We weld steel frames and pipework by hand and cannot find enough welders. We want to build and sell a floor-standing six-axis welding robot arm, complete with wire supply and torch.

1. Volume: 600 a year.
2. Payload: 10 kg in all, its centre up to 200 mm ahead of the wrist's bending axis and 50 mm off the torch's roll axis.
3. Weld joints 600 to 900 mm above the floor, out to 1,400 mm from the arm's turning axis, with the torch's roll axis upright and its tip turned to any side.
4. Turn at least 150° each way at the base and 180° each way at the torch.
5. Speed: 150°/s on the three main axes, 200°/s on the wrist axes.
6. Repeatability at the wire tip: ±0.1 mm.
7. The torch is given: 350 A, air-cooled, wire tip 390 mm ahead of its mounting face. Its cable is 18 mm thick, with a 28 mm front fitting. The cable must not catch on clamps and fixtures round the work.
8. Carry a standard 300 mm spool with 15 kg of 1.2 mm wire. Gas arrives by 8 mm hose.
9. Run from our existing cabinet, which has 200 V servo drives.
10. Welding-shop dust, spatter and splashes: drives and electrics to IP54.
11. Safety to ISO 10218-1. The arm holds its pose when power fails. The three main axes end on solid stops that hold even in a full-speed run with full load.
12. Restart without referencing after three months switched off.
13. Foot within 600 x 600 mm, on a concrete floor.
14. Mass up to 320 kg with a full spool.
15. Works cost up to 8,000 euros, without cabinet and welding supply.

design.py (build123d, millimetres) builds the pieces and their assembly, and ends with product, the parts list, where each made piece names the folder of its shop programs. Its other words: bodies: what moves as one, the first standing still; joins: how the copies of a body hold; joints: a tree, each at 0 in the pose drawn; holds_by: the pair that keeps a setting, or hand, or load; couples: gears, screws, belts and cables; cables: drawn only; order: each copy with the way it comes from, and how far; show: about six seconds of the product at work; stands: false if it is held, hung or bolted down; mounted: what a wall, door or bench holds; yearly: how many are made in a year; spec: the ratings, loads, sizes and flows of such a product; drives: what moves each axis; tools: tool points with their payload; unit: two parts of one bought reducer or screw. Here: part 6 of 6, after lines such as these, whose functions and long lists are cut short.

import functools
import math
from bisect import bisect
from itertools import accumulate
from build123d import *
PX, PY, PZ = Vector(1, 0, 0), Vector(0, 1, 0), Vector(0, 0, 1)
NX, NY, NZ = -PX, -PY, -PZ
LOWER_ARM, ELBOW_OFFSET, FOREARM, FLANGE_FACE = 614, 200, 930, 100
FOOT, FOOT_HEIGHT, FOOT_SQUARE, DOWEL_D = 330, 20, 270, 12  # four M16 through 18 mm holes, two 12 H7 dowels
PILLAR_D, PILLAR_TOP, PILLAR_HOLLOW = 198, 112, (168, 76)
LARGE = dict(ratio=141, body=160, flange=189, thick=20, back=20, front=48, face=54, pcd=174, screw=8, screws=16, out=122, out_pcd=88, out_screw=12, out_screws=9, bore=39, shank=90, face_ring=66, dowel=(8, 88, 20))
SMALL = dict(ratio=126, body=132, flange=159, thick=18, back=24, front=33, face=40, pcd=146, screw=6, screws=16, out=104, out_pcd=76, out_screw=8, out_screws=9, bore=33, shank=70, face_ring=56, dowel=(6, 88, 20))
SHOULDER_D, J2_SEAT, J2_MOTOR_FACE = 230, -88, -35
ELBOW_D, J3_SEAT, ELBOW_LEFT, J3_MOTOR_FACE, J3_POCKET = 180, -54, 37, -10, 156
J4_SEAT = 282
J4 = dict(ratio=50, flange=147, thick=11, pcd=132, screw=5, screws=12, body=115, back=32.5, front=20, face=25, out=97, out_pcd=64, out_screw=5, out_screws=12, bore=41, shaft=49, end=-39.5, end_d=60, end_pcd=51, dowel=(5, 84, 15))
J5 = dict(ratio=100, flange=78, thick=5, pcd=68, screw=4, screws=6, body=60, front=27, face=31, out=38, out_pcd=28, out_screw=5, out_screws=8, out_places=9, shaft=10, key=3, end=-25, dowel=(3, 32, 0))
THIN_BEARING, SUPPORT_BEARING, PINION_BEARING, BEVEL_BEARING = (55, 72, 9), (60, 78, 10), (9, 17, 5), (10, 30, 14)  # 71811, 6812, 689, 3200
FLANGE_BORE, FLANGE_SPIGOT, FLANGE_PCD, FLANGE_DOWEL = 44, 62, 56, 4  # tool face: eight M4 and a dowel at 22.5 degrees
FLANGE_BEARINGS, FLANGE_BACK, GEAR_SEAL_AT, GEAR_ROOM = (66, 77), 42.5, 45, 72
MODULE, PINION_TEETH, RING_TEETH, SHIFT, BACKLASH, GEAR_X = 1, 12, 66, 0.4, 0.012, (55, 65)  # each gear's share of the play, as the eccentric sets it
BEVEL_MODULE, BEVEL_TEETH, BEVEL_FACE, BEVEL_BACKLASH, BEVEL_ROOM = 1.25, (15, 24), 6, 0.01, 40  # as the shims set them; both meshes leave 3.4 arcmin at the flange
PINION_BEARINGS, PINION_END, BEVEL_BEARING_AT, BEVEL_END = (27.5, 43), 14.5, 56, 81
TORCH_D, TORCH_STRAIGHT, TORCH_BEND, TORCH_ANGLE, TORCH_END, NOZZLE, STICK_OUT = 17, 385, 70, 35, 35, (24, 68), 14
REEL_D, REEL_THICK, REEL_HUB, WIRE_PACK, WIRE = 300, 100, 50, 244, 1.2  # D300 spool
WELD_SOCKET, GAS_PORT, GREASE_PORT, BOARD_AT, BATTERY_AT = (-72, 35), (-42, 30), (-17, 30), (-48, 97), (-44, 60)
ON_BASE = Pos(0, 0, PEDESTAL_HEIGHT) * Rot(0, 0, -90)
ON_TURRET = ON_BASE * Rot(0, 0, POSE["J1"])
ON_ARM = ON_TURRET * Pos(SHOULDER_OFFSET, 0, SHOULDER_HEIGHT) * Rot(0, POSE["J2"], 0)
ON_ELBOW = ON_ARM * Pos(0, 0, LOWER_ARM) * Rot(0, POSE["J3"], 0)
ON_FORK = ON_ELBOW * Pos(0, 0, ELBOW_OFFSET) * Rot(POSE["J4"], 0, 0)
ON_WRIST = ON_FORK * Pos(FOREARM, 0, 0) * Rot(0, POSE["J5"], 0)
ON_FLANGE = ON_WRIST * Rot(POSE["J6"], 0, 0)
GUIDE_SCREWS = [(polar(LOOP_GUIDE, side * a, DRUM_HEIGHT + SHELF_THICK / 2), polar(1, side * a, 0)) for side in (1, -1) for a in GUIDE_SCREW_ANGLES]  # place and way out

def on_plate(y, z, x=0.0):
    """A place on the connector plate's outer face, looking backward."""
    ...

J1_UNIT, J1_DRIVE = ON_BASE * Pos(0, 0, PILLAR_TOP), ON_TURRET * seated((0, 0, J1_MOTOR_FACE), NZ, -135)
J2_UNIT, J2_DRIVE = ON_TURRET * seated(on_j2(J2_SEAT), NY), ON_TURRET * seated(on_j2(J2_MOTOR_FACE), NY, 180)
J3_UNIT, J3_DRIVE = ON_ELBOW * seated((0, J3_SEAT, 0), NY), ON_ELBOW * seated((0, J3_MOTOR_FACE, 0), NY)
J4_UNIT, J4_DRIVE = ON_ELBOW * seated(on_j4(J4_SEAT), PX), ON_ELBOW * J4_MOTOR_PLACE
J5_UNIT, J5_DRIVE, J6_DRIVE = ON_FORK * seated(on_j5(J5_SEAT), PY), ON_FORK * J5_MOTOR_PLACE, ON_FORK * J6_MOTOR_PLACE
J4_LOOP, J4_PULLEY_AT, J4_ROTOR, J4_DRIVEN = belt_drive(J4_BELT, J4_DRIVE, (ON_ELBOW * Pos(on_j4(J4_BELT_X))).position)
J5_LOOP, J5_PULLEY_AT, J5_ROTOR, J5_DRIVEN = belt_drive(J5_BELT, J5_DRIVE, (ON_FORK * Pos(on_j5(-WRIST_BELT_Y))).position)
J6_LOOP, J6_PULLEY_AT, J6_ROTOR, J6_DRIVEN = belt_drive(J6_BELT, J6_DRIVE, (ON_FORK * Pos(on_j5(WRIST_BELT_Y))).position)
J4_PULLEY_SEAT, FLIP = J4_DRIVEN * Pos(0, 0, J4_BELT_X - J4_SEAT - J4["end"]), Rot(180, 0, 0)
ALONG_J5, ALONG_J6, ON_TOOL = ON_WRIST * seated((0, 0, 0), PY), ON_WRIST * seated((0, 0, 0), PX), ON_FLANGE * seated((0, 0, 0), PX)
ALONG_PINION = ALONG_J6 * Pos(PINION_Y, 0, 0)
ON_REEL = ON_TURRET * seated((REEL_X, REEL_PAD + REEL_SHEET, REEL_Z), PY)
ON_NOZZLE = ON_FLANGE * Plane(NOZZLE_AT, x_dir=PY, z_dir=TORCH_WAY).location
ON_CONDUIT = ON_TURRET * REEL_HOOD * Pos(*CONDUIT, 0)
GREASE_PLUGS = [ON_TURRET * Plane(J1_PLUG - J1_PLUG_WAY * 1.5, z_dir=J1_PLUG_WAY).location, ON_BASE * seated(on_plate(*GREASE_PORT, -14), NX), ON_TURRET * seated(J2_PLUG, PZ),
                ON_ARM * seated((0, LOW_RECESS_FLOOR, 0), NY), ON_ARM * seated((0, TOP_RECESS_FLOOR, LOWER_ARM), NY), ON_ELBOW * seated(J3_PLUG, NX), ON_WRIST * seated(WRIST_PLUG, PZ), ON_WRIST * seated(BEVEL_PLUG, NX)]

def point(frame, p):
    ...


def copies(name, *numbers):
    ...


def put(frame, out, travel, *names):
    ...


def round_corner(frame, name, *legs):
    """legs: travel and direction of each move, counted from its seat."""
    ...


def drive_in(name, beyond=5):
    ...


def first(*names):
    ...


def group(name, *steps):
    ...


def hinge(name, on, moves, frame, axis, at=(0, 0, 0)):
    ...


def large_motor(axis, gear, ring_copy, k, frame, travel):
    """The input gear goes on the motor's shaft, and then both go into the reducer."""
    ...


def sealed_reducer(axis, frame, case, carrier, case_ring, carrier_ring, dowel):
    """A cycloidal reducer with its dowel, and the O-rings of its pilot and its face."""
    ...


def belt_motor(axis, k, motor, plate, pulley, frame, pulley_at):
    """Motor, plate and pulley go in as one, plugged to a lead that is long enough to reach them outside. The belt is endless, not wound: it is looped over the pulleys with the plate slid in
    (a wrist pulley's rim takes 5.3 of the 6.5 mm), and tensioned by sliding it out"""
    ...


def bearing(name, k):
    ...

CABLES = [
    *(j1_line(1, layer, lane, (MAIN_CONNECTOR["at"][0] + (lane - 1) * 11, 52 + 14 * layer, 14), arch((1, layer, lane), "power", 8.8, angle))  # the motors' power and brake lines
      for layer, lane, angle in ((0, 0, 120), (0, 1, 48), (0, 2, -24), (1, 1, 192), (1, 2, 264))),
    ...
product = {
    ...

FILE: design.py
    "joints": [
        hinge("J1", "base", "turret", ON_TURRET, PZ, (0, 0, PILLAR_TOP)),
        hinge("J2", "turret", "lower arm", ON_ARM, PY, (0, J2_SEAT, 0)),
        hinge("J3", "lower arm", "elbow", ON_ELBOW, PY, (0, J3_SEAT, 0)),
        hinge("J4", "elbow", "forearm", ON_FORK, PX, (J4_SEAT, 0, 0)),
        hinge("J5", "forearm", "wrist", ON_WRIST, PY),
        hinge("J6", "wrist", "flange", ON_FLANGE, PX, (FLANGE_BEARINGS[1], 0, 0)),
        hinge("J1 rotor", "turret", "J1 rotor", J1_DRIVE, NZ),
        hinge("J2 rotor", "turret", "J2 rotor", J2_DRIVE, NZ),
        hinge("J3 rotor", "elbow", "J3 rotor", J3_DRIVE, NZ),
        hinge("J4 input", "elbow", "J4 input", J4_UNIT, PZ),
        hinge("J4 rotor", "elbow", "J4 rotor", J4_DRIVE, NZ),
        hinge("J5 input", "forearm", "J5 input", J5_UNIT, PZ),
        hinge("J5 rotor", "forearm", "J5 rotor", J5_DRIVE, NZ),
        hinge("J6 pinion", "wrist", "J6 pinion", ALONG_PINION, PZ, (0, 0, PINION_BEARINGS[1])),
        hinge("J6 bevel shaft", "wrist", "J6 bevel shaft", ALONG_J5, PZ, (0, 0, BEVEL_BEARING_AT + BEVEL_BEARING[2] / 2)),
        hinge("J6 rotor", "forearm", "J6 rotor", J6_DRIVE, PZ),
        {**hinge("reel", "turret", "spool", ON_REEL, PZ, (0, 0, REEL_THICK / 2)), "holds_by": ["Reel hub-1", "Reel axle-1"]},
    ],
    "couples": [
        {"follows": "J1 rotor", "drive": "J1", "ratio": LARGE["ratio"] - 1, "between": ["Large input gear-1", "Large reducer carrier-1"], "unit": True},
        {"follows": "J2 rotor", "drive": "J2", "ratio": LARGE["ratio"], "between": ["Large input gear-2", "Large reducer carrier-2"], "unit": True},
        {"follows": "J3 rotor", "drive": "J3", "ratio": -SMALL["ratio"], "between": ["J3 input gear-1", "J3 reducer carrier-1"], "unit": True},
        {"follows": "J4 input", "drive": "J4", "ratio": -J4["ratio"], "between": ["J4 reducer input-1", "J4 reducer output-1"], "unit": True},
        {"follows": "J4 rotor", "drive": "J4 input", "between": ["J4 motor pulley-1", "J4 pulley-1"], "belt": "J4 belt-1"},
        {"follows": "J5 input", "drive": "J5", "ratio": -J5["ratio"], "between": ["J5 reducer input-1", "J5 reducer output-1"], "unit": True},
        {"follows": "J5 rotor", "drive": "J5 input", "between": ["Motor pulley-1", "J5 pulley-1"], "belt": "J5 belt-1"},
        {"follows": "J6 pinion", "drive": "J6", "ratio": -RING_TEETH / PINION_TEETH, "between": ["Pinion shaft-1", "Ring gear-1"]},
        {"follows": "J6 bevel shaft", "drive": "J6 pinion", "ratio": -BEVEL_TEETH[1] / BEVEL_TEETH[0], "between": ["Bevel pinion-1", "Bevel wheel-1"]},
        {"follows": "J6 rotor", "drive": "J6 bevel shaft", "between": ["Motor pulley-2", "J6 pulley-1"], "belt": "J6 belt-1"},
    ],
    "drives": [  # motor times ratio, at 80 % through a cycloid, 65 % through a strain wave and 85 % through J6's gears; no more than the gearing bears
        {"joint": "J1", "by": ["J1 motor-1", "J1 rotor-1"], "rated": 530, "peak": 1600, "speed": 169, "brake": True},
        {"joint": "J2", "by": ["J2 motor-1", "J2 rotor-1"], "rated": 720, "peak": 1960, "speed": 169, "brake": True},
        {"joint": "J3", "by": ["J3 motor-1", "J3 rotor-1"], "rated": 320, "peak": 800, "speed": 169, "brake": True},
        {"joint": "J4", "by": ["J4 motor-1", "J4 rotor-1"], "rated": 46, "peak": 150, "speed": 301, "brake": True},  # after 0.85 N m of seal and grease drag at the unit's input
        {"joint": "J5", "by": ["Wrist motor-1", "Wrist rotor-1"], "rated": 31, "peak": 70, "speed": 240, "brake": True},
        {"joint": "J6", "by": ["Wrist motor-2", "Wrist rotor-2"], "rated": 14, "peak": 30, "speed": 743, "brake": True, "with": "J5"},
    ],
    "tools": [{"on": "Hollow flange-1", "at": point(ON_FLANGE, (FLANGE_FACE, 0, 0)), "payload_kg": 10}],
    "cables": CABLES,
    "order": [  # the cables are laid, and the grease is filled, as each link goes on
        first(*copies("Anchor", 1, 2, 3, 4)),
        group("pedestal", first("Floor plate"), put(ON_BASE, PZ, 20, "Column"), put(ON_BASE, PZ, 20, "Top plate"), put(ON_BASE, PZ, 20, *copies("Base dowel", 1, 2))),
        put(ON_BASE, PZ, 50, "@pedestal"),
        put(ON_BASE, PZ, 35, *copies("Anchor washer", 1, 2, 3, 4)),
        put(ON_BASE, PZ, 35, *copies("Anchor nut", 1, 2, 3, 4)),
        put(ON_BASE, PZ, 30, "Base"),
        put(ON_BASE, PZ, 15, *copies("Base washer", 1, 2, 3, 4)),
        drive_in("Base screw"),
        put(ON_BASE, PZ, 160, "Slide ring"),
        put(ON_BASE, NX, 25, "Earth washer"),
        put(ON_BASE, NX, 25, "Earth tag", "Earth tag sleeve"),
        drive_in("Earth screw", 20),
        group("connector panel", first("Connector plate"), put(ON_BASE, NX, 15, *copies("Standoff", 1, 2, 3, 4)), put(ON_BASE, NX, 30, "Main connector", "Signal connector", "Weld socket", "Gas port", "Grease port"),
              put(ON_BASE, NX, 60, "Battery holder"), drive_in("Connector screw"), put(ON_BASE, NX, 15, "Grease plug-2"),
              put(ON_BASE, PX, 30, "Weld socket nut", "Gas port nut-1", "Gas port nut-2"), put(ON_BASE, PX, 60, "Battery holder nut"), put(ON_BASE, PX, 15, "Battery board"), drive_in("Board screw")),
        put(ON_BASE, NX, 10, "Connector gasket"),
        put(ON_BASE, NX, 60, "@connector panel"),
        drive_in("Connector plate screw"),
        put(ON_BASE, NX, 60, "Battery pack"),
        put(ON_BASE, NX, 12, "Battery cap"),
        put(ON_BASE, PZ, 160, "Left loop clamp", "Right loop clamp"),
        drive_in("Loop clamp screw"),
        round_corner(ON_BASE, "Drain elbow", (14, NX), (90, PZ)),
        group("loop guide", first("Loop shelf"), put(ON_BASE, NZ, 50, "Loop guide"), *(put(ON_BASE, out, 15, f"Guide screw-{k}") for k, (_, out) in enumerate(GUIDE_SCREWS, 1))),
        put(ON_BASE, PZ, 150, "@loop guide"),
        drive_in("Shelf screw"),
        put(ON_BASE, PZ, 80, "J1 stop pin"),
        sealed_reducer("J1", J1_UNIT, "Large reducer case-1", "Large reducer carrier-1", "Large case O-ring-1", "Large carrier O-ring-1", "Large carrier dowel-1"),
        put(ON_BASE, PZ, 80, "@J1 reducer"),
        drive_in("J1 case screw"),

        put(ON_BASE, PZ, 25, "Base seal"),
        group("J1 flange", first("J1 motor flange"), put(GREASE_PLUGS[0], PZ, 15, "Grease plug-1"), put(ON_TURRET, PZ, 15, "Deck dowel"), put(ON_TURRET, NZ, 10, "J1 flange O-ring")),
        group("turret", first("Turret"), put(ON_TURRET, NZ, 70, "@J1 flange"), drive_in("Deck screw"), put(ON_TURRET, NZ, 35, *copies("Stop pad", 1, 2)),
              put(ON_TURRET, PZ, 25, "Eye bolt-1", "Eye bolt-2", "Grease plug-3", "Turret junction"), drive_in("Turret junction screw")),
        put(ON_TURRET, PZ, 60, "@turret"),
        drive_in("J1 carrier screw"),
        put(ON_TURRET, PZ, 10, "Deck gasket"),
        group("deck cover", first("Deck cover"), put(ON_TURRET, NZ, 10, *copies("Deck clamp", 1, 2)), drive_in("Deck clamp screw")),
        put(ON_TURRET, PZ, 50, "@deck cover"),
        drive_in("Deck cover screw"),
        put(ON_TURRET, PZ, 20, "Deck gland", "Deck grommet"),  # the plugs pass cover and gland before the grommet goes round the lines
        drive_in("Gland screw"),
        put(ON_TURRET, PZ, 20, "Power trunk plug", "Signal trunk plug", "Harness plug", "Lead plug"),
        *large_motor("J1", "Large input gear-1", "Large O-ring-1", 1, J1_DRIVE, 470),
        sealed_reducer("J2", J2_UNIT, "Large reducer case-2", "Large reducer carrier-2", "Large case O-ring-2", "Large carrier O-ring-2", "Large carrier dowel-2"),
        put(J2_UNIT, PZ, 70, "@J2 reducer"),
        drive_in("J2 case screw"),
        *large_motor("J2", "Large input gear-2", "Large O-ring-2", 2, J2_DRIVE, 200),
        group("lower arm", first("Lower arm"), put(ON_ARM, PY, 35, "Stop pin", "Stop buffer")),
        put(ON_ARM, NY, 60, "@lower arm"),
        drive_in("J2 carrier screw"),
        put(ON_ARM, NY, 70, "Grease plug-4", "Grease plug-5", "Cable clip-1", "Cable clip-2"),
        drive_in("Clip screw"),
        put(ON_ARM, NY, 70, "Lower harness clamp", "Upper harness clamp"),
        drive_in("Clamp screw", 40),
        put(ON_ARM, NY, 50, "Earth washer-2"),
        put(ON_ARM, NY, 50, "Earth tag-2", "Earth tag sleeve-2"),
        drive_in("Arm earth screw", 40),
        sealed_reducer("J3", J3_UNIT, "J3 reducer case", "J3 reducer carrier", "J3 case O-ring", "J3 carrier O-ring", "J3 dowel"),
        group("J4 reducer", first("J4 reducer housing", "J4 reducer output", "J4 reducer input"), put(J4_PULLEY_SEAT, PZ, 15, "J4 pulley"), drive_in("J4 pulley screw"), put(ON_FORK, PX, 10, "J4 dowel")),
        group("liner", first("Liner collar"), put(ON_ELBOW, PX, 20, "Liner")),
        group("elbow", first("Elbow housing"), put(J3_UNIT, PZ, 40, "@J3 reducer"), drive_in("J3 case screw"), put(ON_ELBOW, NY, 50, *copies("J3 stop pin", 1, 2), *copies("J3 stop buffer", 1, 2)), put(ON_ELBOW, NX, 15, "Grease plug-6"), put(ON_ELBOW, NX, 25, "Eye bolt-3"),
              *large_motor("J3", "J3 input gear", "J3 O-ring", 3, J3_DRIVE, 140),
              put(ON_ELBOW, PX, 190, "@J4 reducer"), drive_in("J4 housing screw"),
              *belt_motor("J4", 1, "J4 motor", "J4 motor plate", "J4 motor pulley", J4_DRIVE, J4_PULLEY_AT),
              put(ON_ELBOW, NX, 10, "Elbow gasket"), put(ON_ELBOW, NX, 10, "Elbow rear plate"), drive_in("Rear plate screw"), put(ON_ELBOW, NX, 15, "Lead grommet-1"),  # J4's lead is drawn out taut, well under the belt
              put(ON_ELBOW, NX, 230, "@liner"), put(ON_ELBOW, NX, 10, "Lead clamp"), drive_in("Collar screw"), put(ON_ELBOW, NX, 15, "Elbow junction"), drive_in("Elbow junction screw"),
              put(ON_ELBOW, NX, 20, "Harness angle plug", *copies("Lead angle plug", 1, 2, 3), "Elbow harness clamp"), drive_in("Elbow clamp screw", 60), drive_in("Accessory screw")),
        put(ON_ELBOW, PY, 60, "@elbow"),
        drive_in("J3 carrier screw"),
        put(ON_FORK, PX, 160, "Liner bush"),
        put(ON_FORK, PX, 170, "Neck"),
        drive_in("J4 output screw"),
        put(ON_FORK, PX, 15, "Fork dowel"),
        group("fork", first("Fork"), put(ON_FORK, NX, 25, "Guide bush")),
        put(ON_FORK, PX, 25, "@fork"),
        drive_in("Fork screw"),
        put(ON_FORK, PX, 15, *copies("Hole plug", 1, 2)),
        put(ON_FORK, NX, 12, *copies("Lead grommet", 2, 3)),
        group("J6 output", first("J6 housing"), put(ON_WRIST, NX, 15, *bearing("Thin bearing", 1)), put(ON_WRIST, PX, 25, "Bearing spacer"), put(ON_WRIST, PX, 25, *bearing("Thin bearing", 2)), put(ON_WRIST, PX, 15, "Flange seal"),
              put(ON_WRIST, PX, 60, "Hollow flange"), put(ON_WRIST, NX, 30, "Ring gear"), put(ON_WRIST, NX, 20, "Flange nut")),
        group("sleeve", first("Bearing sleeve"), put(ON_WRIST, PX, 15, "Needle cup", "Needles")),
        group("wrist", first("Wrist body"), put(ON_WRIST, PX, 45, *bearing("Pinion bearing", 1)), put(ON_WRIST, PX, 40, "@sleeve"), put(ON_WRIST, PX, 30, "Gear room seal", "Housing dowel", "Eccentric pin"),
              put(ON_WRIST, PX, 60, "Pinion shaft"), put(ON_WRIST, PX, 30, "@J6 output"), drive_in("J6 housing screw"), put(ON_WRIST, PZ, 15, "Grease plug-7")),  # preload and spur mesh are set on the bench
        put(ON_FORK, PX, 180, "@wrist"),
        group("J5 reducer", first("J5 reducer housing", "J5 reducer output", "J5 reducer input"), put(J5_DRIVEN, PZ, 25, "J5 pulley"), put(J5_DRIVEN, PX, 12, "Pulley set screw-4"), put(ON_WRIST, PY, 10, "J5 dowel")),
        put(ON_FORK, NY, 50, "@J5 reducer"),
        drive_in("J5 housing screw"),
        round_corner(ON_WRIST, "Pressure disc", (6, PY), (75, NX)),
        drive_in("J5 output screw", 95),
        put(ON_WRIST, PY, 60, "End cap"),
        *(round_corner(ON_WRIST, name, (13.5, NX), (50, PY)) for name in ("Wheel shim", "Wheel key", "Bevel wheel")),
        put(ON_WRIST, NX, 80, "Wheel screw"),
        put(ON_WRIST, NX, 15, "Grease plug-8"),
        put(ON_WRIST, PY, 25, "Trunnion seal"),
        group("trunnion", first("Trunnion"), put(ON_WRIST, NY, 25, *bearing("Support bearing", 1)), put(ON_WRIST, NY, 25, *bearing("Bevel bearing", 1)), put(ON_WRIST, NY, 15, "Pinion shim"),
              put(ON_WRIST, NY, 40, "Bevel pinion"), put(ON_WRIST, PY, 15, "Pulley key")),
        put(ON_WRIST, PY, 30, "@trunnion"),
        drive_in("Trunnion screw"),
        put(ON_WRIST, PY, 25, "J6 pulley"),
        put(ON_WRIST, PY, 10, "End washer"),
        drive_in("J6 pulley screw"),
        *belt_motor("J5", 2, "Wrist motor-1", "Wrist motor plate-1", "Motor pulley-1", J5_DRIVE, J5_PULLEY_AT),
        *belt_motor("J6", 3, "Wrist motor-2", "Wrist motor plate-2", "Motor pulley-2", J6_DRIVE, J6_PULLEY_AT),
        *(step for side, k, out in (("Right", 1, NY), ("Left", 2, PY)) for step in (put(ON_FORK, out, 25, f"Cover gasket-{k}"), put(ON_FORK, out, 25, f"{side} cover"), drive_in(f"{side} cover screw"))),
        put(ON_TOOL, PZ, 15, "Tool dowel"),
        put(ON_TOOL, PZ, 60, "Flange bush"),
        put(ON_TOOL, PZ, 15, "Torch adapter"),
        drive_in("Tool screw"),
        put(ON_TOOL, PZ, 15, "Mount dowel"),
        put(ON_TOOL, PZ, 15, "Collision mount"),
        drive_in("Mount screw", 90),
        put(ON_TOOL, PZ, 45, "Torch neck", "Gas nozzle", "Contact tip"),
        put(ON_ELBOW, PZ, 15, "Feeder bracket"),
        drive_in("Feeder bracket screw"),
        put(ON_ELBOW, PZ, 10, "Feeder insulator"),
        put(ON_ELBOW, NZ, 10, *copies("Insulating bush", 1, 2, 3, 4)),
        put(ON_ELBOW, PZ, 45, "Wire feeder", "Pressure knob", *copies("Feed roll", 1, 2, 3, 4)),
        drive_in("Feeder screw"),
        put(ON_ELBOW, NY, 30, "Feeder cover"),
        drive_in("Feeder cover screw"),
        group("reel stand", first("Reel bracket"), put(ON_REEL, PZ, 30, "Reel axle", "Reel hub"), put(ON_REEL, NZ, 20, "Reel axle nut"), put(ON_CONDUIT, PZ, 20, "Conduit fitting", "Conduit boot"),
              put(ON_CONDUIT, NZ, 15, "Conduit nut")),
        put(ON_REEL, PZ, 40, "@reel stand"),
        drive_in("Reel bracket screw"),
        put(ON_REEL, PZ, 130, "Wire spool"),
        put(ON_REEL, PZ, 20, "Reel cap"),
    ],
    "show": [
        {"move": {"J2": -18, "J3": -6, "J5": -22}, "seconds": 1},
        {"move": {"J1": -45, "J2": -4, "J3": 10, "J4": 34, "J5": -55, "J6": -110}, "seconds": 1.5},
        {"move": {"J1": -36, "J2": 3, "J3": 2, "J4": 50, "J5": -58, "J6": 0, "reel": -75}, "seconds": 1.2, "steady": True},
        {"move": {"J1": -27, "J2": -4, "J3": 10, "J4": 34, "J5": -55, "J6": 110, "reel": -150}, "seconds": 1.2, "steady": True},
        {"move": {"J1": 0, "J2": 0, "J3": 0, "J4": 0, "J5": 0, "J6": 0}, "seconds": 1.5},
    ],
    "stands": False,
    "mounted": ["Floor plate-1", *copies("Anchor", 1, 2, 3, 4)],
    "spec": {"grams": 266000, "ip": 54, "volts": 200, "mates": [["Hollow flange-1", f"PCD {FLANGE_PCD}"], ["Base-1", f"holes {FOOT_SQUARE}"]],
             "flows": [{"of": "argon", "bar": 3, "in": point(ON_BASE, on_plate(*GAS_PORT, -2)), "out": point(ON_NOZZLE, (6, 0, NOZZLE[1] - 4))}]},  # opened and shut by the valve in the feeder
}
